A plant that assembles gearboxes and pumps needs a column-mounted rope lift assist: a standing column, a folding jib and a powered rope with a hook. One person lifts housings of up to 80 kg from pallets to benches all day. The load must follow the hand up and down, and be guided sideways without strain. Two-handed lifting has caused back injuries, and the overhead crane is too slow.

The plant runs the machines itself and pays for their repairs. Its fitters want wearing parts from ordinary dealers, and a rope change that leaves the machine standing. The hook must come off without tools, because grippers that need a 24 V signal will take its place. Power loss, a broken drive part or a failed sensor must not drop the load.

The site is a dry, dusty hall at 5 to 40 °C, with a concrete floor that takes M16 anchors. EN 14238 applies. The maker builds 150 a year. It is a handling-equipment firm with general metalworking, welding and painting, and suppliers for castings, forgings, plastics, rubber and electronics.

| Need | Target or limit |
|---|---|
| Load at every radius | 80 kg (785 N); proof load 100 kg |
| Working radius, all round | 0.6 m or less to 2.4 m or more |
| Hook height | 100 mm or less to 1,650 mm or more |
| Loaded lifting speed | at least 0.45 m/s |
| Duty | 60 full lifts an hour, two shifts |
| Steady sideways push with 80 kg | at most 40 N; the jib stays where left |
| Sinking under 80 kg at full reach | at most 30 mm |
| Pull if the hook snags | at most 1.5 kN |
| Supply | 230 V single phase, 900 W |
| Floor plate; height; mass | 450 x 450 mm; 2.9 m; 200 kg |
| Rope change | within 1 hour |
| Selling price | below €8,500 |

---

**What the hook does to the column**

The handle and hook add about 5 kg, so the rope carries 85 × 9.81 = 834 N. With two links of 1,350 mm, the payload alone gives 785 × 2.7 = 2.1 kN m at the column. Handle and jib bring it to about 2.75 kN m. A snagged hook is the second case, with 1.32 × 2.7 + 0.5 = 4.1 kN m, and the folded jib under load the third.

**Decisions**

1. **Power only the lift.** Motors at both jib joints would add two drives, two gearboxes and their guarding. The price aim rules them out, since a hand can do this work if friction is kept in bounds.

2. **Put the hoist at the column.** Motor, reducer and brake weigh 8.6 kg. At the nose they would add 8.6 × 9.81 × 2.7 = 228 N m to the column and make the jib slower to swing. The rope therefore runs along both links.

3. **Size the tubes for sinking.** The column is 150 mm square with a 5 mm wall. Its bending lowers the hook by about 5 mm under 80 kg; a 120 mm tube of the same wall would give 10 mm. The inner link is 100 x 50 x 6 mm, standing upright, and the outer 60 x 60 x 4 mm. They add about 8 and 3 mm. At the outer tube's gusset ends, 834 N × 1,005 mm gives about 58 MPa. All are S355, from stock.

4. **Slew on a post.** A slewing ring is a special order and needs two machined faces. Two tapered roller bearings, 32915 and 32012, come from any dealer. Their centres lie about 131 mm apart, so each takes 2.75 kN m / 0.131 m = 21 kN. The 75 mm post has a 30 mm bore for the mains lead and bends with 68 MPa. A swinging dog allows one full turn, so the lead twists but never winds up. A sprung friction pad on the post gives 5 N m of drag against drifting.

5. **Carry the link between two plates.** Two 8 mm cheeks are welded to the slew hub, and the inner link is bolted between them. Two fitted bolts a side, 177 mm apart, take the moment in shear: 2.75 kN m / 0.177 m = 15.5 kN, or 7.8 kN a side and 82 MPa in an 11 mm shank. A snagged hook raises this to 122 MPa.

6. **Let the elbow fold both ways.** One sheave on the elbow's axis guides the rope for one direction only. Twin 60 mm sheaves on a swivelling disc guide it for both. Rubber buffers stop the fold at 158°, which brings the hook to 2 × 1,350 × sin 11° = 515 mm from the column's axis.

7. **Make the elbow's friction grow with the load.** At full fold the rope runs 30 − 33.5 × cos 79° = 23.6 mm beside the axis and tries to straighten the jib. With sag, and a 0.7° backward lean of the axis against it, I estimate 19 N m at most. A constant brake strong enough for that would make the empty jib heavy. A laminate cone carries the outer link instead: total drag is about 25 N m loaded and 7 N m empty. The empty handle then needs 7 / 1.35 = 5 N.

8. **Gear the motor down in two steps.** The drum needs 834 N × 0.05 m = 42 N m. A 2.4 N m servo motor, 3:1 belt and 10:1 planetary reducer give 2.4 × 30 × 0.87 = 63 N m at 100 rpm. On a 100 mm drum that is 0.52 m/s. An in-line motor would stand 235 mm out beside the head; the belt lets it hang below the hoist.

9. **Hold the load behind the belt.** The 12 N m spring-applied brake sits on the reducer's input and holds 120 N m at the drum. On the motor, it would lose the load with the belt. A clutch in the large pulley slips at 7 × 10 × 0.95 = 66 N m, or 1,320 N in the rope. The 3 mm rope breaks at 6 kN, 7.2 times the rated pull.

10. **Weigh load and hand separately.** With one cell, a change in payload would look like a hand command. The load passes through a 200 kg cell and a shaft inside the grip. The grip hangs on its own 10 kg cell. If the main cell breaks, a cross pin in the shaft lands on the grip, and the grip's flange on its collar.

11. **Release the hook with one pin.** A 5 mm ball lock pin holds the coupling in double shear: 1,320 N / 39 mm² = 34 MPa. A four-pole socket in the handle's left side serves grippers.

**Leads**

- The mains lead enters near the column's foot, climbs through the post and enters the electronics box behind the hoist.
- The signal cable is clipped under the inner link, hangs in a loop at the elbow, runs through the outer tube and leaves as a coil round the rope. A slip ring lets the handle turn endlessly.
- Stop button, final limit and watchdog open both channels of the safety relay, which removes motor torque and closes the brake.

**Making 150 a year**

- Frame: sawn tube and bar, laser-cut plate, welded. This needs no moulds or patterns, which serves the price. The hubs' bearing seats and the pin eyes are finished after welding, because welds pull.
- Shafts, slew hub, sheaves and drum: turned, with related seats cut in one chucking where possible.
- Hoist body: a sawn aluminium extrusion whose T-slots and screw ports need no milling.
- Belt cover: vacuum-formed ABS, drafted 3°.
- Handle shells: PC-ABS, moulded in aluminium tools without slides. Holes across the pull are drilled.
- Handle face: printed nylon, which saves another mould.
- Bought: motor, drive, reducer, brake, clutch, belt, bearings, cells, switches, rope, coil and hook.

**Assembly and service**

1. Weld, machine and paint the column, head and links.
2. Bolt the inner link into the head, reaming the fitted holes through both.
3. Anchor the column and plumb it with its jacking threads. Lower the head on, set the bearings and fit the slew pad.
4. Lay in the friction cone, slide on the outer link, and fit pin, disc, sheaves and the elbow's friction pad.
5. Build the hoist on the bench, hang it on two dowels and screw it on. Fit the electronics and the lid's filter mats.
6. Thread the rope from the nose and clamp it through the hatch in the hoist's end plate.
7. Hang the handle, set the limits, calibrate and proof load.

Rope changes use the same hatch, so the hoist stays up.

**Check against the brief**

| Target | Verdict |
|---|---|
| 80 kg; 100 kg proof | Rated load met by calculation: 63 N m against 42; proof load to be tested |
| Radius | Met: 515 to 2,700 mm, through 360° |
| Hook height | Met: about 65 mm at full reach to 1.8 m folded |
| Speed | Met: 0.52 m/s |
| Duty | Motor met, as 42 N m is below its continuous rating; lowering gives the 100 W resistor 834 × 1.8 × 60 / 3,600 = 25 W; rope life to be tested; fatigue of the jib's welds and the post's fillet, at 60 × 16 = 960 lifts a day, has to be worked out |
| Push; staying put | Push missed near full reach: a straight pull inward from 2.4 m takes at least 25 / 0.62 = 40 N, plus the slew's drag; across the outer link it is (25 + 19) / 1.35 = 33 N at most. A brake at the elbow, freed by a hand on the grip, must replace the cone's friction and the elbow's pad: (19 + 1.5 for the needle bearings + 5 / 2) / 0.62 = 37 N, as the slew turns half as far; it costs a thrust bearing, a lead and some of the price margin. The push with this brake, by estimate only 3 N under the limit, and staying put are to be tested |
| Sinking | To be tested: 24 mm estimated, of which the tubes give 16 |
| Snag | To be tested: 1,320 N calculated |
| No dropped load | Power loss met, by the spring-applied brake: 120 N m against 42; broken load cell and other failed sensors to be tested; missed for a broken reducer, input key or drum key, which lie between brake and drum; a catch on the drum itself, locking at overspeed, must hold the load then and when the belt breaks, and its jolt on rope and jib has to be worked out |
| Supply | Steady lifting met: 834 × 0.52 / 0.87 = 500 W at the motor shaft, plus at most 60 W for 24 V, which leaves 340 W for losses in motor, drive and supply; acceleration peaks to be measured |
| Plate; height | Met: 390 x 390 mm; 2.62 m over the brake lead. A snag with the jib over a corner of the plate pulls one M16 anchor with up to 4.1 / (1.41 × 0.31) = 9.4 kN, to be checked against the floor's concrete |
| Mass | Column 79, head and inner link 54, outer link and handle 21, hoist and box 25: 179 kg estimated, to be weighed |
| Rope change; EN 14238; 5 to 40 °C | To be tested |
| Hook off without tools; 24 V signal | Met, by the ball lock pin and the four-pole socket |
| Wearing parts from dealers | Met for rope, bearings, bushes, belt and filter mats; missed for friction cone, pads, sheaves, rope guide and grip sleeve, which the maker must supply; will a spare set with each machine do for the buyer? |
| Price | Not costed; undriven joints, stock sections and few moulds serve it |

Three weak spots stay open. The elbow holds by only 6 N m, which rests on an assumed friction. The slew pad's 5 N m allows the column to lean only 5 / 2,750, or 1.8 mm per metre, before the loaded jib may drift; the fitting instructions must demand a closer plumb than that, set with the jacking threads. If the belt breaks, the load sinks until the brake closes.

The electronics box is cooled through slots in its lid. Left open, they would let dust in on the 230 V parts, so two filter mats of 205 x 41 mm cover them. They lie outside, because the motor lead runs 2.5 mm behind the lid, and come off their hook tape for washing. The box's heat at 40 °C behind the mats has to be tested.

**Open points**

The model that follows doesn't have these changes yet:

- Drum catch and elbow brake: each holds up the release.
- Spare set: the buyer must answer before release too, as a no means changing to parts that dealers stock.

design.py (build123d, millimetres) builds the pieces and their assembly, and ends with product, the parts list, where each made piece names the folder of its shop programs. Its other words: bodies: what moves as one, the first standing still; joins: how the copies of a body hold; joints: a tree, each at 0 in the pose drawn; stops: copies that meet at the end of a range; couples: gears, screws, belts and cables; followers: pushed along until they touch; springs: their two ends; cables: drawn only; order: each copy with the way it comes from, and how far; show: about six seconds of the product at work; stands: false if it is held, hung or bolted down; mounted: what a wall, door or bench holds; pushed: stays until it is moved on; carries: the load of its use; yearly: how many are made in a year; spec: the ratings, loads, sizes and flows of such a product; drives: what moves each axis; tools: tool points with their payload; unit: two parts of one bought reducer or screw; tolerances: datums, sizes and fits that matter, by piece. Part 1 of 5:

FILE: design.py
"""Column-mounted rope lift assist for 80 kg, with a folding jib."""
import math
from collections import namedtuple
from itertools import accumulate

from build123d import *


# ---------------------------------------------------------------- Axes
INNER_LENGTH, OUTER_LENGTH = 1350, 1350
SLEW_ANGLE, ELBOW_ANGLE, HANDLE_ANGLE = -95, 103, 16
LIFT_UP, LIFT_DOWN = 810, 990
ROPE_D, ROPE_Z = 3, 2536  # 7x19 steel rope, breaks at 6 kN
EDGE_BREAK = 0.3  # on cut edges: large plates are chamfered, small ones tumbled, thin sheet and open tube ends brushed

# ---------------------------------------------------------------- Column
BASE_W, BASE_T, ANCHOR_PITCH, JACK_OFFSET = 390, 20, 310, 110
ANCHOR_L = BASE_T + 3  # the anchors are drawn down to the concrete
COLUMN_W, COLUMN_L = 150, 1860
COLUMN_WALL, INLET_Z = 5, 250  # wall, and the mains inlet on the far side
HAND_HOLE_W, HAND_HOLE_L, INLET_PLATE_W, INLET_PLATE_L, INLET_PLATE_T = 70, 130, 110, 170, 5  # the inlet's plate shuts a hand hole
INLET_SCREWS, CORD_RISE, EARTH_DROP, MAINS_D = [(x, y) for x in (-45, 45) for y in (-70, 70)], 45, 40, 8
STUD_DROP = 95  # the column's earth stud, whose nut is reached through the hand hole
FLANGE_D, FLANGE_T = 230, 20
FLANGE_Z = BASE_T + COLUMN_L
DECK_Z = FLANGE_Z + FLANGE_T
PEG_X, PEG_D, PEG_H = 100, 20, 10

# ---------------------------------------------------------------- Slew joint and head (x along the inner link)
Taper = namedtuple("Taper", "bore outside width cup")
MAIN_BEARING, SLEW_BEARING, SLEW_SPAN = Taper(75, 105, 20, 16), Taper(60, 95, 23, 17.5), 130  # a 32915 under a 32012, back to back
BALL_PRESS, CONE_PRESS, CUP_PRESS, PLASTIC_PRESS = 0.02, 0.03, 0.04, 0.08  # interference of the bearing seats
GREASE_RING_T = 0.3  # behind each cup, so that the drag pads run dry
# 2.75 kN m at full reach bend the post with 68 MPa at its fillet, and a snagged hook with 102 MPa before the clutch slips
POST_COLLAR_D, POST_COLLAR_H, POST_FILLET, POST_BORE, POST_SPIGOT = 95, 16, 6, 30, 26
CONE_Z, POST_TAPER = 25, (125, 148)
POST_NUT_Z = CONE_Z + SLEW_SPAN + SLEW_BEARING.width
POST_TOP = POST_NUT_Z + 16
HEAD_Z, HUB_D, HUB_H = 1912, 120, 198
HUB_BORE, CAP_T, CAP_CIRCLE = 86, 5, 108
CHEEK_T, CHEEK_FRONT, CHEEK_THROAT, CHEEK_TOP = 8, 405, 243, 2578
HEAD_HALF = HUB_D / 2 + CHEEK_T
CROSS_L, CROSS_LEAD_IN = HUB_D - 0.4, 1.5  # what lies between the cheeks slides in, and the bolts draw the cheeks onto it
FIT_D, FIT_SHANK, FIT_L, LOCK_WASHER_T = 11, 22.5, 40, 2.5  # two fitted bolts DIN 609 M10 a side carry the jib's moment in shear; their holes are reamed through head and link together
SLEW_DRAG_Z = 2010
STOP_BOLT_X, STOP_BOLT_Z = 84, 1942
STOP_BAR_X, STOP_BAR_Z, STOP_BAR_T, STOP_BAR_H = 89, 1960, 30, 60
DOG_Z, DOG_T, DOG_W, DOG_L = 1978, 10, 24, 75  # takes 8 kN from a knock of 300 N at full reach
DOG_X = PEG_X - DOG_T / 2
DOG_DROP = DOG_Z - DECK_Z - PEG_H + 0.5  # to the foot of the peg's chamfer
DOG_SWING = math.degrees(math.atan2(PEG_D / 2, DOG_DROP) + math.asin(DOG_W / 2 / math.hypot(PEG_D / 2, DOG_DROP)))
BLANKING_BOLT = (-45, 1935)

# ---------------------------------------------------------------- Inner link
LINK_Z, INNER_W, INNER_H = 2435, 50, 100
INNER_WALL, INNER_CORNER = 6, 10
ROOT_T, ROOT_Z, ROOT_H = 30, 2365, 190
ROOT_BOLT_Z = (2380, 2469, 2510)
BAR_X, TOP_BAR_W, TOP_BAR_H, LOW_BAR_D = 383, 30, 40, 25
TOP_BAR_Z, LOW_BAR_Z = LINK_Z + (INNER_H + TOP_BAR_H) / 2, LINK_Z - (INNER_H + LOW_BAR_D) / 2
ELBOW_HUB_W, ELBOW_HUB_H = 70, 124
ELBOW_HUB_Z = LINK_Z - ELBOW_HUB_H / 2
INNER_START = CHEEK_THROAT + ROOT_T
CAMBER = 0.7  # the elbow's axis leans back, against the jib's sag and the rope's pull
INNER_TUBE_L = INNER_LENGTH - ELBOW_HUB_W / 2 - INNER_START
CLIP_X, CLIP_RISE, CLIP_SCREW = (570, 857, 1144), 10, 11

# ---------------------------------------------------------------- Elbow
Bearing = namedtuple("Bearing", "bore outside width")
ELBOW_BEARING = Bearing(35, 47, 17)  # two sealed needle bearings RNA4906 take the moment
CONE_D, CONE_H, CONE_ANGLE, CONE_WEAR = 65, 6, 30, 2  # the link's weight and load rest on a friction cone: 4 N m empty, 21 N m with 80 kg
FORK_T, FORK_R, FORK_L, FORK_GAP = 12, 42, 250, 2
SLING_X, SLING_D = 143, 22
LOW_FORK_Z, TOP_FORK_Z = ELBOW_HUB_Z - FORK_GAP - FORK_T, ELBOW_HUB_Z + ELBOW_HUB_H + FORK_GAP
FORK_TOP = TOP_FORK_Z + FORK_T
PIN_GRIP = FORK_TOP - LOW_FORK_Z
PIN_R, PIN_END, PIN_THREAD = ELBOW_BEARING.bore / 2 - 0.015, PIN_GRIP + 11, 30
PIN_HEAD_D, PIN_HEAD_T, PIN_DOWELS, DOWEL_D, DOWEL_L = 54, 4, [(-22.5, 0), (22.5, 0)], 5, 22
ELBOW_DRAG_Z, HUB_PLUG_Z = 2418, 2458
DRAG_W, DRAG_H, DRAG_T, DRAG_PITCH = 60, 36, 15, 44
DRAG_SCREW_L, DRAG_SUNK = 40, 1
PAD_D, THRUST_T, STACK_L, STACK_COUNT = 20, 3, 8.1, 7  # disc springs press each pad with 410 N: 5 N m at the slew, 2.5 N m at the elbow
STACK_Z = -DRAG_SUNK - THRUST_T - STACK_L
DISC_D, DISC_H, DISC_Z = 160, 15, FORK_TOP + 1
JOURNAL_D, DISC_BUSH_D, DISC_BUSH_L, SLIDE_D, SLIDE_T = 16, 18, 15, 32, 1.5  # the disc swivels on a spindle in the hollow pin and halves the fold
JOURNAL_Z, JOURNAL_L = FORK_TOP + PIN_HEAD_T + SLIDE_T, SLIDE_T + PIN_HEAD_T + PIN_END + 0.5
JOURNAL_FLANGE_D, JOURNAL_FLANGE_T, DISC_CIRCLE = 52, 5, 42
Ball = namedtuple("Ball", "bore ring outside width")
SHEAVE_BEARING, SHEAVE_SPACER = Ball(12, 18.4, 32, 10), 4  # 6201
SHEAVE_HALF = SHEAVE_BEARING.width / 2 + SHEAVE_SPACER
SHEAVE_D, TWIN_Y, AXLE_SUNK = 60, 33.5, 4  # the rope runs between twin sheaves, so the jib folds either way
KEEPER_T, KEEPER_SKIRT = 4, 5

# ---------------------------------------------------------------- Outer link (x from the elbow)
OUTER_W, OUTER_Z, OUTER_START, OUTER_END = 60, 2473, 290, 1172
OUTER_WALL, BUNG_T, BUNG_OFFSET = 4, 15, 21
SIDE_T, GUSSET_START, GUSSET_END = 5, 185, 345
NOSE_START, RING_X, RING_R, RING_Z, RING_H = 1112, 1340, 51, 2520, 45
NOSE_CREASES, NOSE_JOGGLE = (93, 142), 4  # the side plates are set in by two bends
JOGGLE_SLOPE = math.tan(math.radians(NOSE_JOGGLE))
NOSE_HALF = OUTER_W / 2 - (NOSE_CREASES[1] - NOSE_CREASES[0]) * JOGGLE_SLOPE
RING_GAP = math.degrees(math.asin(NOSE_HALF / RING_R))
NOSE_TOP = RING_Z + RING_H
TIP_Z, TIP_KEEPERS = 2510, [(37, 0), (-37, 0)]
TIP_X = OUTER_LENGTH - SHEAVE_D / 2
LUG_PLAY = 0.5  # on each side of the sheave, for the pull of the welds
LUG_HALF = SHEAVE_HALF + LUG_PLAY + SIDE_T
BUFFER_X, BUFFER_D, BUFFER_H = 200, 25, 17  # its dome meets the gusset's flat side
DOME_Y = INNER_W / 2 + BUFFER_H - BUFFER_D / 2
FOLD = 180 - math.degrees(math.atan2(DOME_Y, BUFFER_X) + math.asin((OUTER_W / 2 + SIDE_T + BUFFER_D / 2) / math.hypot(BUFFER_X, DOME_Y)))

# ---------------------------------------------------------------- Hoist (origin on the drum's axis; x to the rear, y up, z toward the cover)
BODY_W, BODY_H, BODY_Y, BODY_FAR, BODY_NEAR = 200, 190, -13, -68, 130
BODY_WALL, SLOT_LIP = 5, 4
BODY_FLOOR = BODY_Y - BODY_H / 2
SLOT_Y, BODY_LINES = (BODY_Y - 68, BODY_Y + 68), (-45, 12, 30)
PORTS = [(x, BODY_Y + y) for x in (-70, 70) for y in (-87, 87)]  # screw ports
MOUNT_Z, BOX_MOUNT_Z = (-42, 42), (-45, 100)  # T-nuts
HANG_Y, HANG_D, HANG_L, HANG_SUNK = -58, 8, 24, 14  # the hoist hangs on two dowels of the root plate while its screws go in
PLATE_DOWELS, PLATE_DOWEL_D, PLATE_DOWEL_L, PLATE_DOWEL_SUNK = [(-92, BODY_Y), (92, BODY_Y)], 6, 16, 10  # line up reducer and stub axle
DOWEL_SLOT_W, DOWEL_SLOT_RUN, DOWEL_LEAD_IN = PLATE_DOWEL_D + 0.04, 1, 0.5  # one dowel places a plate; the other stands in a slot and only keeps it from turning
HATCH_Y, HATCH_L, HATCH_W, HATCH_PITCH, HATCH_T = 44, 110, 48, 126, 1.5  # the rope is laid on and clamped through a hatch in the end plate
DRIVE_PLATE_T, END_PLATE_T = 10, 8
PLATE_FACE = BODY_NEAR + DRIVE_PLATE_T
COVER_OUTLINE = [(-100, 87, 18), (-100, -304, 20), (-70, -334, 20), (62, -334, 20), (88, -308, 20), (99, -174, 200), (99, 87, 18)]
COVER_H, COVER_WALL, COVER_DRAFT, COVER_EDGE = 62.5, 2.5, 3, 8
COVER_SCREWS = [(-82, -48), (-82, -290), (81, -48), (68, -290)]
COVER_POCKET_D, COVER_POCKET_DRAFT, COVER_POCKET_LIP = 13, 30, 3.5
PILLAR_L, COVER_FLOOR = 55, 2.6  # the pockets' floors lie on pillars
COVER_POCKET = COVER_H - PILLAR_L - COVER_FLOOR
DRUM_D, DRUM_PITCH, DRUM_FAR, DRUM_NEAR = 100, 5, -33, 35  # six working and two and a half dead turns
GROOVE_TIP, GROOVE_DEPTH, GROOVE_ANGLE = 1.8, 1.8, 60
DRUM_CHAMFER = 2.2  # to below the groove's root, so that the rib runs out blunt at both ends
DRUM_ROOT, DRUM_Z = (DRUM_D - ROPE_D) / 2, ROPE_Z - DRUM_D / 2
DRUM_BEARING, DRUM_FLOAT = Ball(20, 27, 42, 12), 1  # a 6004 that floats on the stub axle: the reducer places the drum
CLAMP_R, CLAMP_PITCH, CLAMP_T = 35, 14, 6  # rope clamp on the drum's end
TONGUE_W, TONGUE_H, TONGUE_BITE = 3.5, 4, 0.25  # its tongue squeezes the rope's tail
TAIL_W, TAIL_END, TAIL_WRAP = 4, 12, 2070  # the tail lies in a slot of the drum's end, which meets the groove where the rib stands full
GUIDE_W, ROD_D, RODS, ROD_SUNK, DOWEL_PRESS = 40, 8, [(-18, -72), (18, -72)], 7, 0.03  # rope guide
FINGER_Z, FINGER_L, FINGER_LIFT = 1.5 * DRUM_PITCH, 16, 0.7  # its finger runs in the empty groove ahead of the rope
GUIDE_FAR, GUIDE_NEAR = (s * DRUM_PITCH / (math.pi * DRUM_D) for s in (-LIFT_DOWN, LIFT_UP))
SWITCH_HALF, SWITCH_PITCH, PLUNGER_Y = 8, 22, 6  # limit switches
SWITCH_STROKE, SWITCH_TRIP, GUIDE_PLAY = 4, 1.5, 0.25  # they stand in by the guide's play, and so trip within the stroke
TRIP_X, TRIP_L, TRIP_OUT = (20, -20), 16, (3, 2.5)  # screws in the guide set the upper limit, and the final one 31 mm of rope later, 38 short of the shut coil
TRIP_Y = BODY_FLOOR + BODY_WALL + PLUNGER_Y
SWITCH_REACH = GUIDE_W / 2 + SWITCH_HALF + SWITCH_STROKE - SWITCH_TRIP - GUIDE_PLAY
SWITCHES_AT = [(0, round(GUIDE_FAR - SWITCH_REACH, 1)), *((x, round(GUIDE_NEAR + SWITCH_REACH + TRIP_OUT[0], 1)) for x in TRIP_X)]
SWITCH_SCREWS = [(x + s * SWITCH_PITCH / 2, BODY_FLOOR, z) for x, z in SWITCHES_AT for s in (-1, 1)]
SLACK_X, SLACK_Y, ROLLER_X, ROLLER_D, ROLLER_L = -26, BODY_FLOOR + BODY_H - BODY_WALL, -34, 10, 44  # slack-rope switch under the roof
REDUCER_L, REDUCER_PILOT, REDUCER_CIRCLE, REDUCER_FLANGE, INPUT_D, OUTPUT_D = 90, 60, 100, 12, 14, 20  # 10:1 planetary, frame 90
BRAKE_D, BRAKE_T, BRAKE_CIRCLE = 94, 20, 85
BELT_PITCH, BELT_W, SMALL_TEETH, LARGE_TEETH, PULLEY_Z, PULLEY_W = 5, 15, 24, 72, 164, 21  # HTD 750-5M-15
SHAFT_END = PULLEY_Z + PULLEY_W
CLUTCH_D, CLUTCH_CORE_D, CLUTCH_SUNK = 55, 35, 6  # the large pulley's web slips between two linings at 7 N m
MOTOR_Y, MOTOR_W, MOTOR_L, ENCODER_L = -252, 110, 185, 50
MOTOR_PILOT, MOTOR_CIRCLE, MOTOR_SHAFT, BELT_TAKE_UP = 95, 130, 19, 4  # servo flange 110
PLUG_X, PLUG_Y, PLUG_Z = (15, -25), -135, 65

# ---------------------------------------------------------------- Electronics box (in the hoist's frame)
BOX_X, BOX_DEPTH, BOX_LOW, BOX_HIGH, BOX_FAR, BOX_NEAR, BOX_T = BODY_W / 2, 164, -146, 84, -76, 175, 1.5
BOX_Y, BOX_H, BOX_L = (BOX_LOW + BOX_HIGH) / 2, BOX_HIGH - BOX_LOW, BOX_NEAR - BOX_FAR
BOX_END_Z = (BOX_FAR + END_PLATE_T / 2, BOX_NEAR - END_PLATE_T / 2)
BOX_SCREW_X, LID_SCREW_Y = (25, 140), (-90, 90)
VENT_Y, MAT_L, MAT_W, MAT_T = (-85, 85), 205, 41, 5  # the lid's two fields of slots, and the filter mats that overlap them by 10 all round
SINK_X, SINK_Y, SINK_W, SINK_L, SINK_H, SINK_BASE = 125, 8, 76, 206, 25, 5
SINK_PITCH, RESISTOR_PITCH = 194, 172
SINK_EARTH_AT = (13, 88)  # on its back, reached from inside the box
# Where the units sit on the box's front wall, as (y, z), and the studs that hold them
DRIVE_AT, RAIL_AT, FILTER_AT, BOARD_AT, EARTH_AT, BUSHING_AT = (-45, 137), (20, 60), (-55, 66), (-5, -27), (-110, 70), (-59, 14)
SUPPLY_AT, RELAY_AT = (RAIL_AT[0], 48), (RAIL_AT[0], 81)
DRIVE_PITCH, RAIL_PITCH, FILTER_PITCH, TAB_T, RAIL_H = 176, 76, 72, 1, 7.5
STUDS = [*((DRIVE_AT[0] + s * DRIVE_PITCH / 2, DRIVE_AT[1]) for s in (-1, 1)), *((RAIL_AT[0], RAIL_AT[1] + s * RAIL_PITCH / 2) for s in (-1, 1)),
         *((FILTER_AT[0], FILTER_AT[1] + s * FILTER_PITCH / 2) for s in (-1, 1)), EARTH_AT]
BOARD_L, BOARD_W, BOARD_T, STANDOFF_H = 90, 70, 1.6, 8  # both boards
BOARD_HOLES = [(x, y) for x in (-40, 40) for y in (-30, 30)]
CONTROLLER_SOCKETS = {"supply": (29, 27), "relay": (13, 27), "drive": (-9, 27), "limits": (-27, 27), "final": (-38, 5), "handle": (-15, -27), "brake": (38, -14)}
HANDLE_SOCKETS = {"link": (-16, 28), "display": (18, 28), "cell": (36, 6), "grip": (36, -13), "buttons": (0, -28), "stop": (-32, 12), "tool": (-32, -10),
                  "eye": (-24, -28), "lamp": (-30, 28)}
STANDOFFS = [(BOARD_AT[0] + x, BOARD_AT[1] + y) for x, y in BOARD_HOLES]
GLAND_Y, GLAND_Z, SIGNAL_PLUG_L = -127, (-48, -12, 30), 50  # signal socket, encoder and motor leads
PLUG_WAY_D = 14  # a lead's plug passes, and a slit grommet goes in after it
MAINS_GLAND_X, BRAKE_GLAND = CHEEK_THROAT - BODY_W / 2, (165, 150)
HEAD_EARTH_Z, BOND_STUD_X, LID_EARTH_AT, END_EARTH_AT = 2090, 175, (-70, -35), (110, -85)  # earth points of head, box, lid (y, z) and end (x, y)

# ---------------------------------------------------------------- Handle (origin on the rope, under the case; the face looks to -y)
CASE_Z, CASE_W, CASE_H, CASE_BACK, CASE_EDGE = 1325, 130, 129, 50, 10
CASE_WALL, CASE_DRAFT, LIP_H, LEDGE_T = 3.5, 1, 2, 4  # two moulded shells with a lap joint
CASE_SLOPE = math.tan(math.radians(CASE_DRAFT))
CASE_FRONT = [(-59, CASE_H), (-64, 60, 40), (-51, 0)]
FACE_W, FACE_H, FACE_Z, FACE_T, FACE_UPPER, FACE_LOWER, FACE_STEP = 111.4, 104, 65, 3, -58, -48, (38, 57)
FACE_SCREWS = [(x, y, z) for x in (-51, 51) for y, z in ((FACE_UPPER, 111), (FACE_LOWER, 18))]
DISPLAY_AT, DISPLAY_W, DISPLAY_H = (13, 90), 54, 42
STOP_AT, BUTTONS_AT, SOCKET_AT, PANEL_HOLE = (-34, 89), [(-36, 26), (36, 26)], (14, 89), 16.2
LAMP_AT, LAMP_D = (STOP_AT[0], 110), 3
LID_W, LID_D, LID_T, LID_Y = 122, 96, 6, -4
LID_SCREWS = [(x, y) for x in (-50, 50) for y in (-35, 35)]
INSERT_D, INSERT_L, INSERT_HEAD, INSERT_PAD = 5.6, 4.7, 0.55, 2  # headed M4 inserts in pads under the wall; the lid lies on their heads
HANDLE_BOARD_Y, HANDLE_BOARD_Z = 40, 65
SWIVEL_Z, SWIVEL_D, SWIVEL_H, SIDE_PLUG_Z, SIDE_PLUG_ANGLE = CASE_H + LID_T, 97, 30, 15, -120
SWIVEL_BEARING, SWIVEL_LIP, SWIVEL_CIRCLE, WIRE_WAY_R, WIRE_WAY_ANGLE = Ball(12, 17.1, 28, 8), 6, 42, 37, -90  # a 6001 guides the swivel
THRUST_BEARING, THRUST_RING_T, THRUST_SHIM = Bearing(12, 26, 9), 2.5, 1  # a 51101, good for 16 kN at rest, carries the load
SWIVEL_PLAY = 0.4  # under the 6001, so that the swivel's screws clamp the lid and never the bearings
SWIVEL_TOP = SWIVEL_Z + SWIVEL_H
THRUST_Z = SWIVEL_TOP - SWIVEL_LIP - THRUST_BEARING.width
SWIVEL_SEAT, SLEEVE_Z = THRUST_Z - THRUST_SHIM - SWIVEL_BEARING.width, SWIVEL_TOP - 0.5
SLIP_D, SLIP_H, SLIP_PITCH = 54, 31.5, 64
SEAT_Z, SEAT_H, SEAT_D, SEAT_CORE_D, SEAT_FLANGE, SEAT_TOP_T, COIL_PLUG_X = SWIVEL_TOP + 2, 48, 116, 86, 3, 6, -24
SEAT_TOP = SEAT_Z + SEAT_H
TERMINAL_Z, TERMINAL_L = SEAT_TOP + 5, 55
HANGER_T, CELL_Z, CELL_H, SHAFT_D = 6, 38, 76, 14  # load path through an S-beam cell
GRIP_D, GRIP_CORE_D, GRIP_LOW, COLLAR_D, COLLAR_T, COLLAR_CIRCLE = 34, 28, -143, 66, 10, 54
GRIP_NECK_D, BUSH_D, BUSH_L, BUSH_SUNK = 36, 16, 15, 0.5
GRIP_FLANGE_D, GRIP_PLAY = 41, 0.3  # the flange stops the grip before its cell is overloaded
GRIP_CELL_AT, GRIP_CELL_L, GRIP_CELL_W = [(0, 14), (33, 14), (42, 14)], 55, 12.7  # the grip hangs on its own cell
CELL_PAD_L, CELL_PAD_W, CELL_PAD_T, LIVE_D, LIVE_L, LIVE_SHIM = 20, 12, 8, 5, 16, 1.2  # a shoulder screw with side play passes only push and pull to it
LIVE_TOP_SHIM = 2  # shims under and over the cell are picked to centre the grip's flange between its stops
CELL_PLATE_Z, CELL_PLATE_T, CELL_PILLARS = 4, 5, [(-36, 0), (36, 0)]  # a steel frame under the lid: the shells carry no load
CELL_PLATE_TOP = CELL_PLATE_Z + CELL_PLATE_T
GRIP_CELL_Z = CELL_PLATE_TOP + CELL_PAD_T
GRIP_TOP = GRIP_CELL_Z - LIVE_SHIM
GRIP_KEY_D, GRIP_KEY_L, GRIP_KEY_R, GRIP_KEY_Z = 4, 12, 12, CELL_PLATE_Z + CELL_PLATE_T / 2  # a pin in a slot of the cell plate takes the wrist's twist
CATCH_D, CATCH_L = 5, 30
CATCH_Z = GRIP_TOP + 1 + CATCH_D / 2  # if the load cell breaks, a cross pin in the shaft lands on the grip
EYE_AT, EYE_D, EYE_L, EYE_Z = (-25, 0), 5, 30, 1 - COLLAR_T
GUARD_Z, GUARD_D, GUARD_T = -150, 64, 3
COUPLING_Z, GUARD_NUT_H, LOCK_PIN_Z, LOCK_PIN_D, SPIGOT_D = -211, 10.8, -176, 5, 10
COUPLING_H = GUARD_Z - GUARD_NUT_H - COUPLING_Z  # pushed home on the nut, its cross hole is level with the spigot's
SPIGOT_KEY_Z, SPIGOT_KEY_D, SPIGOT_KEY_DEPTH = -182, 2.5, 2.5  # the front screw's point runs in a keyway, and turns the holes in line
# Sections of the forged hook from neck to point: inner edge (x, z), outer edge (x, z), thickness
HOOK_ROWS = [((-11, -5), (11, -5), 21), ((-10, -18), (11, -14), 20), ((1, -29), (21, -22), 20), ((13, -39), (39, -35), 21), ((18, -54), (47, -57), 22),
             ((13, -69), (34, -87), 22), ((-1, -76), (2, -100), 21), ((-16, -72), (-25, -91), 19), ((-25, -61), (-38, -69), 16),
             ((-31, -49), (-41, -54), 12), ((-42, -40), (-47, -44), 7)]
LATCH_AT, LATCH_L, LATCH_ANGLE = (-17, -9), 41, 15

# ---------------------------------------------------------------- Coiled cable: its own weight opens the upper turns
COIL_R, CABLE_D, COIL_CLIP_Z = 55, 6, 2511
COIL_PITCHES = [6.5, 6.5, 7, 7, 10, 16, 23, 28, 33, 37, 42, 47, 52, 57, 66, 70, 77, 84, 89, 96, 95]  # from the seat upward
COIL_Z = CASE_Z + SEAT_Z + SEAT_FLANGE + CABLE_D / 2
COIL_TAIL = (-14, LUG_HALF + CLIP_RISE, COIL_CLIP_Z + 18 - COIL_Z)
NOSE_PLUG_D, NOSE_PLUG_L, PLUG_STAND = 14.5, 44, 9.5  # the coil unplugs inside the nose
NOSE_LEAD = [Vector(x, OUTER_W / 2 - PLUG_STAND - (x - NOSE_START - NOSE_CREASES[0]) * JOGGLE_SLOPE, z) for x, z in ((OUTER_END + 12, OUTER_Z), (1262, 2552))]

# ================================================================ Sketches and holes that the pieces share
X, Y, Z = Vector(1, 0, 0), Vector(0, 1, 0), Vector(0, 0, 1)
STANDING = (Align.CENTER, Align.CENTER, Align.MIN)
CUT = Mode.SUBTRACT
PITCH = {3: 0.5, 4: 0.7, 5: 0.8, 6: 1, 8: 1.25, 10: 1.5, 12: 1.75, 16: 2}
Drilled = namedtuple("Drilled", "at along d depth tap thread pitch sink ream", defaults=(0, 0, 0, 0, 0))


def tapped(at, along, size, thread, pitch=None, sink=0):
    """A tapped hole, drilled three pitches deeper than its thread."""
    pitch = pitch or PITCH[size]
    return Drilled(at, along, round(size - pitch + 0.01, 1), thread + 3 * pitch, size, thread, pitch, sink)


def reamed(at, along, d, depth, sink=0):
    """A reamed hole, drilled 0.2 under."""
    return Drilled(at, along, round(d - 0.2, 1), depth, sink=sink, ream=d)


def drill(holes):
    for h in holes:
        r = (h.ream or h.d) / 2
        mouth = h.tap / 2 or r
        side = [(h.sink / 2, 0), (mouth, h.sink / 2 - mouth)] if h.sink else [(mouth, 0)]
        side += [(mouth, h.thread), (r, h.thread)] if h.tap else []
        section = Face(Wire.make_polygon([(x, 0, z) for x, z in [(0, 0), *side, (r, h.depth), (0, h.depth + 0.6 * r)]]))
        add(Plane(h.at, z_dir=h.along) * Solid.revolve(section, 360, Axis.Z), mode=CUT)


def polar(r, angle):
    return r * math.cos(math.radians(angle)), r * math.sin(math.radians(angle))


def bolt_circle(d, count, start=0):
    return [polar(d / 2, start + 360 * k / count) for k in range(count)]


def outline(points, plane=Plane.XY):
    """A closed sketch through corners (x, y) or rounded corners (x, y, radius)."""
    turning = sum(a[0] * b[1] - a[1] * b[0] for a, b in zip(points, [*points[1:], points[0]]))
    with BuildSketch(plane) as sketch:
        Polygon(*[p[:2] for p in points][::1 if turning > 0 else -1], align=None)
        for x, y, radius in (p for p in points if len(p) == 3):
            fillet(sketch.vertices().sort_by_distance((x, y, 0))[0], radius)
    return sketch.sketch


def half_section(points):
    """A sketch of (radius, z) corners, to be revolved about z."""
    return outline(points, Plane.XZ)


def plug_outside(d, length, edge=0.5):
    return [(d / 2 - edge, 0), (d / 2, edge), (d / 2, length - edge), (d / 2 - edge, length)]


CENTRE_D = 4


def centre_hole(z):
    """DIN 332, for the lathe's live centre."""
    with Locations((0, 0, z)):
        Cone(0, CENTRE_D / 2, CENTRE_D * math.sqrt(3) / 2, align=(Align.CENTER, Align.CENTER, Align.MAX), mode=CUT)


def disc(d, z0, z1, at=((0, 0),), mode=Mode.ADD):
    with Locations(*[(x, y, z0) for x, y in at]):
        Cylinder(d / 2, z1 - z0, align=STANDING, mode=mode)


def block(x0, x1, y0, y1, z0, z1, mode=Mode.ADD):
    with Locations(((x0 + x1) / 2, (y0 + y1) / 2, (z0 + z1) / 2)):
        Box(abs(x1 - x0), abs(y1 - y0), abs(z1 - z0), mode=mode)


def hexagon(flats, z):
    return outline(bolt_circle(flats / math.cos(math.pi / 6), 6), Plane.XY.offset(z))


def box_section(w, h, wall, plane, corner=None):
    """A cold-formed hollow section, EN 10219."""
    corner = corner or 2 * wall
    with BuildSketch(plane) as sketch:
        RectangleRounded(w, h, corner)
        RectangleRounded(w - 2 * wall, h - 2 * wall, corner - wall, mode=CUT)
    return sketch.sketch


# ================================================================ Column
BASE_HOLES = [tapped((*Vector(ANCHOR_PITCH / 2, -JACK_OFFSET, BASE_T).rotate(Axis.Z, a),), -Z, 16, BASE_T + 4, sink=17) for a in range(0, 360, 90)]
COLUMN_HOLES = [tapped((x, COLUMN_W / 2, INLET_Z - BASE_T + z), -Y, size, COLUMN_WALL + 2)
                for size, places in ((5, INLET_SCREWS), (4, [(0, -STUD_DROP)])) for x, z in places]
INLET_PLATE_HOLES = [tapped((0, 0, 0), Z, 20, INLET_PLATE_T + 3, 1.5), tapped((CLIP_SCREW, CORD_RISE, 0), Z, 5, INLET_PLATE_T + 2),
                     tapped((0, -EARTH_DROP, 0), Z, 4, INLET_PLATE_T + 2)]
FLANGE_HOLES = [Drilled((PEG_X, 0, FLANGE_T), -Z, 10.2, FLANGE_T + 1)]


def make_base_plate():
    with BuildPart() as part:
        with BuildSketch():
            RectangleRounded(BASE_W, BASE_W, 15)
            with GridLocations(ANCHOR_PITCH, ANCHOR_PITCH, 2, 2):
                Circle(9, mode=CUT)  # for M16 floor anchors
            Circle(20, mode=CUT)  # drain of the column
        extrude(amount=BASE_T)
        drill(BASE_HOLES)  # jacking threads to plumb the column
    return part.part


def make_column():
    with BuildPart() as part:
        extrude(box_section(COLUMN_W, COLUMN_W, COLUMN_WALL, Plane.XY), COLUMN_L)
        with BuildSketch(Plane.XZ):
            with Locations((0, INLET_Z - BASE_T)):
                SlotOverall(HAND_HOLE_L, HAND_HOLE_W, rotation=90)
        extrude(amount=-COLUMN_W, mode=CUT)
        drill(COLUMN_HOLES)
    return part.part


def make_inlet_plate():
    """Carries inlet, cord clamp and earth lug, which are wired outside the column"""
    with BuildPart() as part:
        with BuildSketch():
            RectangleRounded(INLET_PLATE_W, INLET_PLATE_L, 10)
            with Locations(*INLET_SCREWS):
                Circle(2.75, mode=CUT)
        extrude(amount=INLET_PLATE_T)
        drill(INLET_PLATE_HOLES)
    return part.part


def make_flange():
    with BuildPart() as part:
        disc(FLANGE_D, 0, FLANGE_T)
        disc(MAIN_BEARING.bore + 0.2, 0, FLANGE_T, mode=CUT)  # the post is welded in from both sides
        drill(FLANGE_HOLES)
    return part.part


SPIGOT_R, POST_SEAT_R, POST_R = (MAIN_BEARING.bore / 2 + more for more in (-0.05, CONE_PRESS / 2, -0.25))
POST_SEAT_TOP, POST_NECK_R = CONE_Z + MAIN_BEARING.width + 2, SLEW_BEARING.bore / 2 - 0.01  # the upper cone slides, for the preload
POST_FOOT = [(SPIGOT_R - 1, -POST_SPIGOT), (SPIGOT_R, 1 - POST_SPIGOT), (SPIGOT_R, 0), (POST_COLLAR_D / 2, 0)]
POST_COLLAR = [(POST_COLLAR_D / 2, POST_COLLAR_H - 0.5), (POST_COLLAR_D / 2 - 0.5, POST_COLLAR_H)]
POST_SEAT = [(POST_SEAT_R, POST_COLLAR_H, POST_FILLET), (POST_SEAT_R, POST_SEAT_TOP)]
POST_SHANK = [(POST_R, POST_SEAT_TOP + 2), (POST_R, POST_TAPER[0]), (POST_NECK_R, POST_TAPER[1]), (POST_NECK_R, POST_TOP - 1.5), (POST_NECK_R - 1.5, POST_TOP)]
TAB_SLOT_W, TAB_SLOT_DEPTH = {30: 5, 60: 8}, 2.5  # by thread, for the tongue of a DIN 5406 tab washer


def tab_slot(d, start):
    with BuildSketch(Plane.YZ.offset(d / 2 - TAB_SLOT_DEPTH)) as sketch:
        with Locations((0, start + 15)):
            SlotCenterToCenter(30, TAB_SLOT_W[d], rotation=90)
    return sketch.sketch


def make_slew_post():
    """Hollow, for the mains lead; M60x2 at the top"""
    with BuildPart() as part:
        revolve(half_section([(POST_BORE / 2, -POST_SPIGOT), *POST_FOOT, *POST_COLLAR, *POST_SEAT, *POST_SHANK, (POST_BORE / 2, POST_TOP)]), Axis.Z)
        extrude(tab_slot(SLEW_BEARING.bore, POST_NUT_Z - 1), 5, mode=CUT)
    return part.part


ABUTMENT_H, ABUTMENT_R = CONE_Z - GREASE_RING_T - POST_COLLAR_H, MAIN_BEARING.bore / 2 + 0.1
ABUTMENT_INSIDE = [(ABUTMENT_R + POST_FILLET, 0), (ABUTMENT_R, POST_FILLET), (ABUTMENT_R, ABUTMENT_H)]


def make_abutment_ring():
    """Bridges the post's fillet and gives the lower cone a square shoulder"""
    with BuildPart() as part:
        revolve(half_section([*plug_outside(POST_COLLAR_D, ABUTMENT_H), *ABUTMENT_INSIDE[::-1]]), Axis.Z)
    return part.part


# ================================================================ Head
ROOT_X = CHEEK_THROAT + ROOT_T / 2
CHEEK_BOLTS = [(STOP_BOLT_X, STOP_BOLT_Z), (BAR_X, LOW_BAR_Z), *((ROOT_X, z) for z in ROOT_BOLT_Z[1:])]
FITTED_BOLTS = [(BAR_X, TOP_BAR_Z), (ROOT_X, ROOT_BOLT_Z[0])]
CHEEK_BOLT_HOLES = [*(Drilled((x, z - HEAD_Z, CHEEK_T), -Z, 11, CHEEK_T + 1) for x, z in CHEEK_BOLTS),
                    *(reamed((x, z - HEAD_Z, CHEEK_T), -Z, FIT_D, CHEEK_T + 3) for x, z in FITTED_BOLTS)]
CHEEK_OUTLINE = [(-HEAD_HALF, HEAD_Z), (180, HEAD_Z, 80), (CHEEK_FRONT, 2045, 80), (CHEEK_FRONT, CHEEK_TOP, 40), (CHEEK_THROAT, CHEEK_TOP, 5),
                 (CHEEK_THROAT, 2155, 25), (60, HEAD_Z + HUB_H, 60), (-HEAD_HALF, HEAD_Z + HUB_H)]
CHEEK_HOLES = [tapped((x, z - HEAD_Z, CHEEK_T), -Z, size, CHEEK_T + 3, sink=size + 2 * EDGE_BREAK)
               for x, z, size in [(*BLANKING_BOLT, 8), (BAR_X, 2240, 8), (264, 2240, 8), (264, 2280, 8), (138, 1953, 6), (138, 1988, 6)]]
BACK_PLATE_HOLES = [*(tapped((s * DRAG_PITCH / 2, SLEW_DRAG_Z - HEAD_Z, CHEEK_T), -Z, 6, CHEEK_T + 2) for s in (-1, 1)),
                    tapped((0, HEAD_EARTH_Z - HEAD_Z, CHEEK_T), -Z, 4, CHEEK_T + 2)]


def make_cheek():
    with BuildPart() as part:
        extrude(outline([(x, z - HEAD_Z, *r) for x, z, *r in CHEEK_OUTLINE]), CHEEK_T)
        drill(CHEEK_BOLT_HOLES)
        disc(22, 0, CHEEK_T, [(62, HUB_H - 24)], CUT)  # lifting eye
        drill(CHEEK_HOLES)  # threads for accessories
    return part.part


def make_back_plate():
    with BuildPart() as part:
        block(-HUB_D / 2, HUB_D / 2, 0, HUB_H, 0, CHEEK_T)
        disc(PAD_D + 0.5, 0, CHEEK_T, [(0, SLEW_DRAG_Z - HEAD_Z)], CUT)
        drill(BACK_PLATE_HOLES)
    return part.part


HUB_LOW_SEAT = DECK_Z + CONE_Z + MAIN_BEARING.width + GREASE_RING_T - HEAD_Z
HUB_TOP_SEAT = DECK_Z + CONE_Z + SLEW_SPAN - GREASE_RING_T - HEAD_Z
CAGE_RELIEF_D, CAGE_RELIEF = 96, 3
HUB_OUTSIDE = plug_outside(HUB_D, HUB_H)
HUB_RELIEF = [(CAGE_RELIEF_D / 2, HUB_LOW_SEAT), (CAGE_RELIEF_D / 2, HUB_LOW_SEAT + CAGE_RELIEF), (HUB_BORE / 2, HUB_LOW_SEAT + CAGE_RELIEF)]
HUB_HOLES = [Drilled((-HUB_D / 2, 0, SLEW_DRAG_Z - HEAD_Z), X, PAD_D + 0.2, 22), *(tapped((x, y, HUB_H), -Z, 4, 10) for x, y in bolt_circle(CAP_CIRCLE, 4, 45))]


def make_slew_hub():
    low, top = ((bearing.outside - CUP_PRESS) / 2 for bearing in (MAIN_BEARING, SLEW_BEARING))
    with BuildPart() as part:
        revolve(half_section([(0, 0), *HUB_OUTSIDE, (0, HUB_H)]), Axis.Z)
        revolve(half_section([(0, 0), (low + 1, 0), (low, 1), (low, HUB_LOW_SEAT), *HUB_RELIEF, (HUB_BORE / 2, HUB_TOP_SEAT),
                              (top, HUB_TOP_SEAT), (top, HUB_H - 1), (top + 1, HUB_H), (0, HUB_H)]), Axis.Z, mode=CUT)  # seats for the 32915 and 32012 cups
        drill(HUB_HOLES)
    return part.part


CAP_PILOT = SLEW_BEARING.outside / 2 - 0.1
HUB_CAP_OUTSIDE = [(CAP_PILOT - 0.5, -3), (CAP_PILOT, -2.5), (CAP_PILOT, 0), (HUB_D / 2 - 1, 0), (HUB_D / 2 - 1, CAP_T - 0.5), (HUB_D / 2 - 1.5, CAP_T)]
HUB_CAP_HOLES = [tapped((0, 0, CAP_T), -Z, 16, 11, 1.5), *(Drilled((x, y, CAP_T), -Z, 4.5, CAP_T + 1) for x, y in bolt_circle(CAP_CIRCLE, 4, 45))]


def make_hub_cap():
    """Shuts the bearings in and takes the mains gland"""
    with BuildPart() as part:
        revolve(half_section([(0, -3), *HUB_CAP_OUTSIDE, (0, CAP_T)]), Axis.Z)
        drill(HUB_CAP_HOLES)
    return part.part


def end_threads(z=0, x=0, depth=18):
    """M10 in both ends of a bar that lies between the cheeks."""
    return [tapped((x, s * CROSS_L / 2, z), Y * -s, 10, depth) for s in (-1, 1)]


def fitted_ends(z=0):
    """The same behind a reamed seat, for a fitted bolt."""
    return [*(reamed((0, s * CROSS_L / 2, z), Y * -s, FIT_D, FIT_SHANK - CHEEK_T) for s in (-1, 1)), *end_threads(z, depth=FIT_L - CHEEK_T)]


POCKET_X, POCKET_KNEE = DOG_X - 1 - STOP_BAR_X, -7
POCKET_FLANK = [(DOG_W / 2 / math.cos(math.radians(DOG_SWING)) + (DOG_Z - STOP_BAR_Z - min(z, POCKET_KNEE)) * math.tan(math.radians(DOG_SWING)), z)
                for z in (STOP_BAR_H / 2, POCKET_KNEE, -STOP_BAR_H / 2)]
STOP_BAR_HOLES = [*end_threads(STOP_BOLT_Z - STOP_BAR_Z, STOP_BOLT_X - STOP_BAR_X), tapped((POCKET_X, 0, DOG_Z - STOP_BAR_Z), -X, 10, 23)]
DOG_HOLES = [Drilled((0, 0, DOG_T), -Z, 12.2, DOG_T + 1)]
PEG_THREAD = tapped((0, 0, PEG_H), -Z, 10, PEG_H + 3)


def make_stop_bar():
    """The flanks of its pocket back the dog close to the peg"""
    with BuildPart() as part:
        Box(STOP_BAR_T, CROSS_L, STOP_BAR_H)
        extrude(outline([*POCKET_FLANK, *((-y, z) for y, z in POCKET_FLANK[::-1])], Plane.YZ.offset(POCKET_X)), STOP_BAR_T, mode=CUT)
        drill(STOP_BAR_HOLES)
    return part.part


def make_stop_dog():
    """Swings aside before it stops the head, which so turns a full circle and no more"""
    half = DOG_W / 2
    with BuildPart() as part:
        with BuildSketch():
            add(outline([(-half, 0), (-half, -DOG_L, 2), (half, -DOG_L, 2), (half, 0)]))
            Circle(half)
        extrude(amount=DOG_T)
        drill(DOG_HOLES)
    return part.part


def make_stop_peg():
    return make_sleeve(10, PEG_D, PEG_H)


DRAG_BLOCK_HOLES = [tapped((0, 0, DRAG_T), -Z, 12, DRAG_T + 4), *(Drilled((s * DRAG_PITCH / 2, 0, DRAG_T), -Z, 6.6, DRAG_T + 1) for s in (-1, 1))]
Pad = namedtuple("Pad", "radius length")
SLEW_PAD = Pad(POST_R, HEAD_HALF + STACK_Z - POST_R)
ELBOW_PAD = Pad(PIN_R, ELBOW_HUB_W / 2 + STACK_Z - PIN_R)
SADDLE_DEPTH = 4


def make_drag_block():
    with BuildPart() as part:
        Box(DRAG_W, DRAG_H, DRAG_T, align=STANDING)
        drill(DRAG_BLOCK_HOLES)
    return part.part


def make_drag_pad(pad):
    """Its saddle rubs on the post or the pin, so that the jib does not drift"""
    with BuildPart() as part:
        revolve(half_section([(0, 0), *plug_outside(PAD_D - 0.1, pad.length + SADDLE_DEPTH), (0, pad.length + SADDLE_DEPTH)]), Axis.Z)
        with Locations((0, 0, SADDLE_DEPTH - pad.radius)):
            Cylinder(pad.radius, 2 * PAD_D, rotation=(90, 0, 0), mode=CUT)
    return part.part


def make_slew_pad():
    return make_drag_pad(SLEW_PAD)


def make_elbow_pad():
    return make_drag_pad(ELBOW_PAD)


def make_thrust_disc():
    """Between the drag screw's tip and the springs"""
    with BuildPart() as part:
        revolve(half_section([(0, 0), *plug_outside(PAD_D - 0.1, THRUST_T), (0, THRUST_T)]), Axis.Z)
    return part.part


# ================================================================ Inner link
INNER_TUBE_HOLES = [*(tapped((INNER_LENGTH - BUFFER_X - INNER_START, s * INNER_W / 2, 0), Y * -s, 6, INNER_WALL + 2) for s in (-1, 1)),
                    *(tapped((x - INNER_START, -CLIP_SCREW, -INNER_H / 2), Z, 5, INNER_WALL + 2) for x in CLIP_X)]
ROOT_BOLT_HOLES = [*fitted_ends(ROOT_BOLT_Z[0] - ROOT_Z), *(h for z in ROOT_BOLT_Z[1:] for h in end_threads(z - ROOT_Z))]
ROOT_HOLES = [*(reamed((-ROOT_T / 2, y, DRUM_Z + HANG_Y - ROOT_Z), X, HANG_D - DOWEL_PRESS, HANG_SUNK + 2) for y in MOUNT_Z),
              *(Drilled((ROOT_T / 2, y, DRUM_Z + z - ROOT_Z), -X, 9, ROOT_T + 1) for y in MOUNT_Z for z in SLOT_Y)]
WINDOW_L, WINDOW_W, BODY_WINDOW_W = 52, 14, 18  # the rope's way out of the hoist; in the body it takes the T-slot's lower wall away whole


def make_inner_tube():
    with BuildPart() as part:
        extrude(box_section(INNER_W, INNER_H, INNER_WALL, Plane.YZ, INNER_CORNER), INNER_TUBE_L + 1)
        split(bisect_by=Plane((INNER_TUBE_L, 0, 0), z_dir=X.rotate(Axis.Y, -CAMBER)), keep=Keep.BOTTOM)
        drill(INNER_TUBE_HOLES)
    return part.part


def make_root_plate():
    with BuildPart() as part:
        Box(ROOT_T, CROSS_L, ROOT_H, align=STANDING)
        chamfer(part.edges().filter_by(Axis.Z).group_by(Axis.X)[0], CROSS_LEAD_IN)
        with BuildSketch(Plane.YZ):
            with Locations((0, ROPE_Z - ROOT_Z)):
                SlotOverall(WINDOW_L, WINDOW_W)
        extrude(amount=ROOT_T, both=True, mode=CUT)
        drill(ROOT_HOLES + ROOT_BOLT_HOLES)
    return part.part


def make_top_bar():
    with BuildPart() as part:
        Box(TOP_BAR_W, CROSS_L, TOP_BAR_H)
        drill(fitted_ends())
    return part.part


def make_low_bar():
    with BuildPart() as part:
        Cylinder(LOW_BAR_D / 2, CROSS_L, rotation=(90, 0, 0))
        drill(end_threads())
    return part.part


ELBOW_HUB_BORE, CONE_SLOPE, CONE_SEAT = 38, math.tan(math.radians(CONE_ANGLE)), CONE_H + CONE_WEAR
CONE_FLOOR_R, CONE_FLOOR = CONE_D / 2 - CONE_SEAT * CONE_SLOPE, ELBOW_HUB_H - CONE_SEAT
ELBOW_HUB_HOLES = [Drilled((ELBOW_HUB_W / 2, 0, ELBOW_DRAG_Z - ELBOW_HUB_Z), -X, PAD_D + 0.2, 22),
                   *(tapped((ELBOW_HUB_W / 2, s * DRAG_PITCH / 2, ELBOW_DRAG_Z - ELBOW_HUB_Z), -X, 6, 13) for s in (-1, 1)),
                   *(tapped((ELBOW_HUB_W / 2, s * DRAG_PITCH / 2, 90), -X, 8, 9) for s in (-1, 1)),
                   tapped((0, ELBOW_HUB_W / 2, HUB_PLUG_Z - ELBOW_HUB_Z), -Y, 8, 14)]


def make_elbow_hub():
    seat = (ELBOW_BEARING.outside - CUP_PRESS) / 2
    end = [(seat + 0.8, 0), (seat, 0.8), (seat, ELBOW_BEARING.width), (ELBOW_HUB_BORE / 2, ELBOW_BEARING.width)]
    with BuildPart() as part:
        Box(ELBOW_HUB_W, ELBOW_HUB_W, ELBOW_HUB_H, align=STANDING)
        revolve(half_section([(0, 0), *end, *((r, CONE_FLOOR - z) for r, z in end[::-1]), (CONE_FLOOR_R, CONE_FLOOR), (CONE_D / 2, ELBOW_HUB_H),
                              (0, ELBOW_HUB_H)]), Axis.Z, mode=CUT)  # seats for two RNA4906 and the friction cone
        drill(ELBOW_HUB_HOLES)
    return part.part


# ================================================================ Elbow
PIN_SHOULDER, PIN_BORE = PIN_GRIP - 2.5, JOURNAL_D + 1
PIN_HEAD = [(PIN_HEAD_D / 2, -PIN_HEAD_T), (PIN_HEAD_D / 2, 0)]
PIN_SHANK = [(PIN_R, 0), (PIN_R, PIN_SHOULDER - 1)]

PIN_TIP = [(PIN_R - 1, PIN_SHOULDER), (PIN_THREAD / 2, PIN_SHOULDER), (PIN_THREAD / 2, PIN_END - 1.2), (PIN_THREAD / 2 - 1.2, PIN_END)]
PIN_HOLES = [Drilled((x, y, -PIN_HEAD_T), Z, DOWEL_D + 0.2, PIN_HEAD_T + 1) for x, y in PIN_DOWELS]


def bush_seat(end, inward):
    r, floor = DISC_BUSH_D / 2, end + inward * (DISC_BUSH_L + BUSH_SUNK)
    return [(r + BUSH_SUNK, end), (r, end + inward * BUSH_SUNK), (r, floor), (PIN_BORE / 2, floor)]


def make_elbow_pin():
    """The needles run on its hardened shank; the M30x1.5 nut is run up snug, so that both forks share the load"""
    with BuildPart() as part:
        revolve(half_section([*PIN_HEAD, *PIN_SHANK, *PIN_TIP, *bush_seat(PIN_END, -1), *bush_seat(-PIN_HEAD_T, 1)[::-1]]), Axis.Z)
        extrude(tab_slot(PIN_THREAD, PIN_GRIP - 1), 5, mode=CUT)
        drill(PIN_HOLES)
    return part.part


CONE_R = CONE_D / 2 - 0.02
CONE_OUTSIDE = [(CONE_R - CONE_H * CONE_SLOPE, -CONE_H), (CONE_R, 0), (CONE_R, FORK_GAP)]
CONE_BORE = ELBOW_BEARING.bore + 1
CONE_HOLES = [Drilled((x, y, FORK_GAP), -Z, DOWEL_D + 0.5, FORK_GAP + CONE_H + 1) for x, y in PIN_DOWELS]


def make_friction_cone():
    """Centres itself in the hub and turns with the fork's dowels; its drag grows with the load, as the rope's pull does"""
    with BuildPart() as part:
        revolve(half_section([(CONE_BORE / 2, -CONE_H), *CONE_OUTSIDE, (CONE_BORE / 2, FORK_GAP)]), Axis.Z)
        drill(CONE_HOLES)
    return part.part


JOURNAL_R, PILOT_TOP, DISC_SCREWS = JOURNAL_D / 2 - 0.02, JOURNAL_FLANGE_T + 5, bolt_circle(DISC_CIRCLE, 4, 45)
JOURNAL_SHANK = [(JOURNAL_R - 1, -JOURNAL_L), (JOURNAL_R, 1 - JOURNAL_L), (JOURNAL_R, 0, 0.8), (JOURNAL_FLANGE_D / 2, 0)]
JOURNAL_PILOT = [(JOURNAL_R - 0.5, PILOT_TOP), (JOURNAL_R, PILOT_TOP - 0.5), (JOURNAL_R, JOURNAL_FLANGE_T), (JOURNAL_FLANGE_D / 2, JOURNAL_FLANGE_T)]
JOURNAL_HOLES = [*(tapped((x, y, JOURNAL_FLANGE_T), -Z, 4, JOURNAL_FLANGE_T + 2) for x, y in DISC_SCREWS), tapped((0, 0, -JOURNAL_L), Z, 5, 12)]


def make_carrier_spindle():
    """Runs in a bush at each end of the pin, and so takes the rope's tilt off the disc"""
    with BuildPart() as part:
        revolve(half_section([(0, -JOURNAL_L), *JOURNAL_SHANK, *JOURNAL_PILOT[::-1], (0, PILOT_TOP)]), Axis.Z)
        drill(JOURNAL_HOLES)
    return part.part


def make_sleeve(bore, outside, length):
    with BuildPart() as part:
        revolve(half_section([(bore / 2, 0), *plug_outside(outside, length), (bore / 2, length)]), Axis.Z)
    return part.part


SHEAVE_RING = (SHEAVE_BEARING.bore + 0.2, 17.5, SHEAVE_SPACER)
SHEAVE_AXLE = (6.6, SHEAVE_BEARING.bore - 0.02, AXLE_SUNK + 2 * SHEAVE_HALF - 0.3)


def make_sheave_spacer():
    return make_sleeve(*SHEAVE_RING)


def make_sheave_axle():
    return make_sleeve(*SHEAVE_AXLE)


TWINS = [(0, TWIN_Y), (0, -TWIN_Y)]
DISC_OUTSIDE = [(52, 0), (DISC_D / 2 - 0.5, DISC_H - 8), (DISC_D / 2, DISC_H - 7.5), (DISC_D / 2, DISC_H - 1), (DISC_D / 2 - 1, DISC_H)]
WEB_Z = JOURNAL_Z + JOURNAL_FLANGE_T - DISC_Z
DISC_INSIDE = [(PIN_HEAD_D / 2 + 0.5, 0), (PIN_HEAD_D / 2 + 0.5, WEB_Z), (JOURNAL_D / 2 + 0.5, WEB_Z), (JOURNAL_D / 2, WEB_Z + 0.5), (JOURNAL_D / 2, DISC_H)]
DISC_HOLES = [*(tapped((x, y, DISC_H), -Z, 6, DISC_H + 2) for x, y in TWINS), *(Drilled((x, y, DISC_H), -Z, 4.5, DISC_H - WEB_Z + 1, sink=9) for x, y in DISC_SCREWS)]
RETAINER_D, RETAINER_T = 24, 3
KEEPER_OUTSIDE = [(DISC_D / 2 - 0.5, -KEEPER_SKIRT), (DISC_D / 2, 0.5 - KEEPER_SKIRT), (DISC_D / 2, KEEPER_T - 1.5), (DISC_D / 2 - 1.5, KEEPER_T)]
KEEPER_INSIDE_R = DISC_D / 2 - 3
KEEPER_INSIDE = [(KEEPER_INSIDE_R + 0.5, -KEEPER_SKIRT), (KEEPER_INSIDE_R, 0.5 - KEEPER_SKIRT), (KEEPER_INSIDE_R, 0)]
KEEPER_HOLES = [Drilled((x, y, KEEPER_T), -Z, 6.6, KEEPER_T + 1) for x, y in TWINS]


def make_pulley_disc():
    with BuildPart() as part:
        revolve(half_section([*DISC_OUTSIDE, *DISC_INSIDE[::-1]]), Axis.Z)
        drill(DISC_HOLES)
        disc(SHEAVE_BEARING.bore, DISC_H - AXLE_SUNK, DISC_H, TWINS, CUT)
    return part.part


def make_disc_retainer():
    """Keeps the spindle from lifting out of the pin; it runs clear and carries nothing"""
    return make_ring(5.5, RETAINER_D, RETAINER_T)


def make_pulley_cap():
    """Its skirt keeps a slack rope in the sheaves."""
    with BuildPart() as part:
        revolve(half_section([(0, 0), *KEEPER_INSIDE[::-1], *KEEPER_OUTSIDE, (0, KEEPER_T)]), Axis.Z)
        drill(KEEPER_HOLES)
    return part.part


SHEAVE_LOW, SHEAVE_HIGH, SHEAVE_RIM = -8, 8, 3  # the gap beside either face is too narrow for the rope
CIRCLIP_D, CIRCLIP_T, CIRCLIP_GROOVE = 33.7, 1.2, 1.3  # DIN 472 for a 32 bore: acetal creeps out of a press fit
SHEAVE_SEAT_R = (SHEAVE_BEARING.outside - PLASTIC_PRESS) / 2
SHEAVE_INSIDE = [(SHEAVE_SEAT_R + 0.5, SHEAVE_LOW), (SHEAVE_SEAT_R, SHEAVE_LOW + 0.5),
                 (SHEAVE_SEAT_R, SHEAVE_BEARING.width / 2), (14, SHEAVE_BEARING.width / 2), (14, SHEAVE_HIGH)]
SHEAVE_GROOVE_D, SHEAVE_FLARE = 3.2, 30  # flared, so that a rope that leans rides clear of the rims


def make_sheave():
    rim, root = SHEAVE_D / 2 + SHEAVE_RIM, (SHEAVE_D - ROPE_D) / 2
    (x, y), (dx, dy) = polar(SHEAVE_GROOVE_D / 2, 90 + SHEAVE_FLARE), polar(2 * SHEAVE_RIM, SHEAVE_FLARE)
    flare = outline([(x, y), (x + dx, y + dy), (x + dx, -y - dy), (x, -y)])
    with BuildPart() as part:
        revolve(half_section([(rim, SHEAVE_LOW), (rim, SHEAVE_HIGH), *SHEAVE_INSIDE[::-1]]), Axis.Z)  # seat for a 6201
        disc(CIRCLIP_D, -SHEAVE_BEARING.width / 2 - CIRCLIP_GROOVE, -SHEAVE_BEARING.width / 2, mode=CUT)
        with BuildSketch(Plane.XZ):
            with Locations((root + SHEAVE_GROOVE_D / 2, 0)):
                Circle(SHEAVE_GROOVE_D / 2)
                add(flare)
        revolve(axis=Axis.Z, mode=CUT)
    return part.part


# ================================================================ Outer link
FORK_EYE = Drilled((0, 0, FORK_T), -Z, ELBOW_BEARING.bore - 0.5, FORK_T + 3, sink=ELBOW_BEARING.bore + 1.5, ream=ELBOW_BEARING.bore)
TOP_FORK_HOLES = [FORK_EYE, *(Drilled((x, y, FORK_T), -Z, DOWEL_D, FORK_T + 1) for x, y in PIN_DOWELS)]


def make_fork_plate(holes):
    with BuildPart() as part:
        with BuildSketch() as sketch:
            Circle(FORK_R)
            Rectangle(FORK_L, OUTER_W, align=(Align.MIN, Align.CENTER))
            fillet(sketch.vertices().filter_by_position(Axis.X, 1, FORK_R - 1), 20)
        extrude(amount=FORK_T)
        drill(holes)
    return part.part


def make_top_fork():
    return make_fork_plate([*TOP_FORK_HOLES, Drilled((SLING_X, 0, FORK_T), -Z, SLING_D, FORK_T)])


def make_low_fork():
    return make_fork_plate([FORK_EYE])


def make_gusset():
    top, low = FORK_TOP - OUTER_Z, LOW_FORK_Z + FORK_T / 2 - OUTER_Z
    knee, end = FORK_L - GUSSET_START, GUSSET_END - GUSSET_START
    with BuildPart() as part:
        extrude(outline([(0, low), (knee, low, 5), (end, -OUTER_W / 2 - 5, 3), (end, OUTER_W / 2, 3), (knee + 12, OUTER_W / 2), (knee, top), (0, top)]), SIDE_T)
    return part.part


def make_outer_tube():
    with BuildPart() as part:
        extrude(box_section(OUTER_W, OUTER_W, OUTER_WALL, Plane.YZ), OUTER_END - OUTER_START)
        chamfer(part.faces().filter_by(Axis.X).edges(), EDGE_BREAK)  # brushed
    return part.part
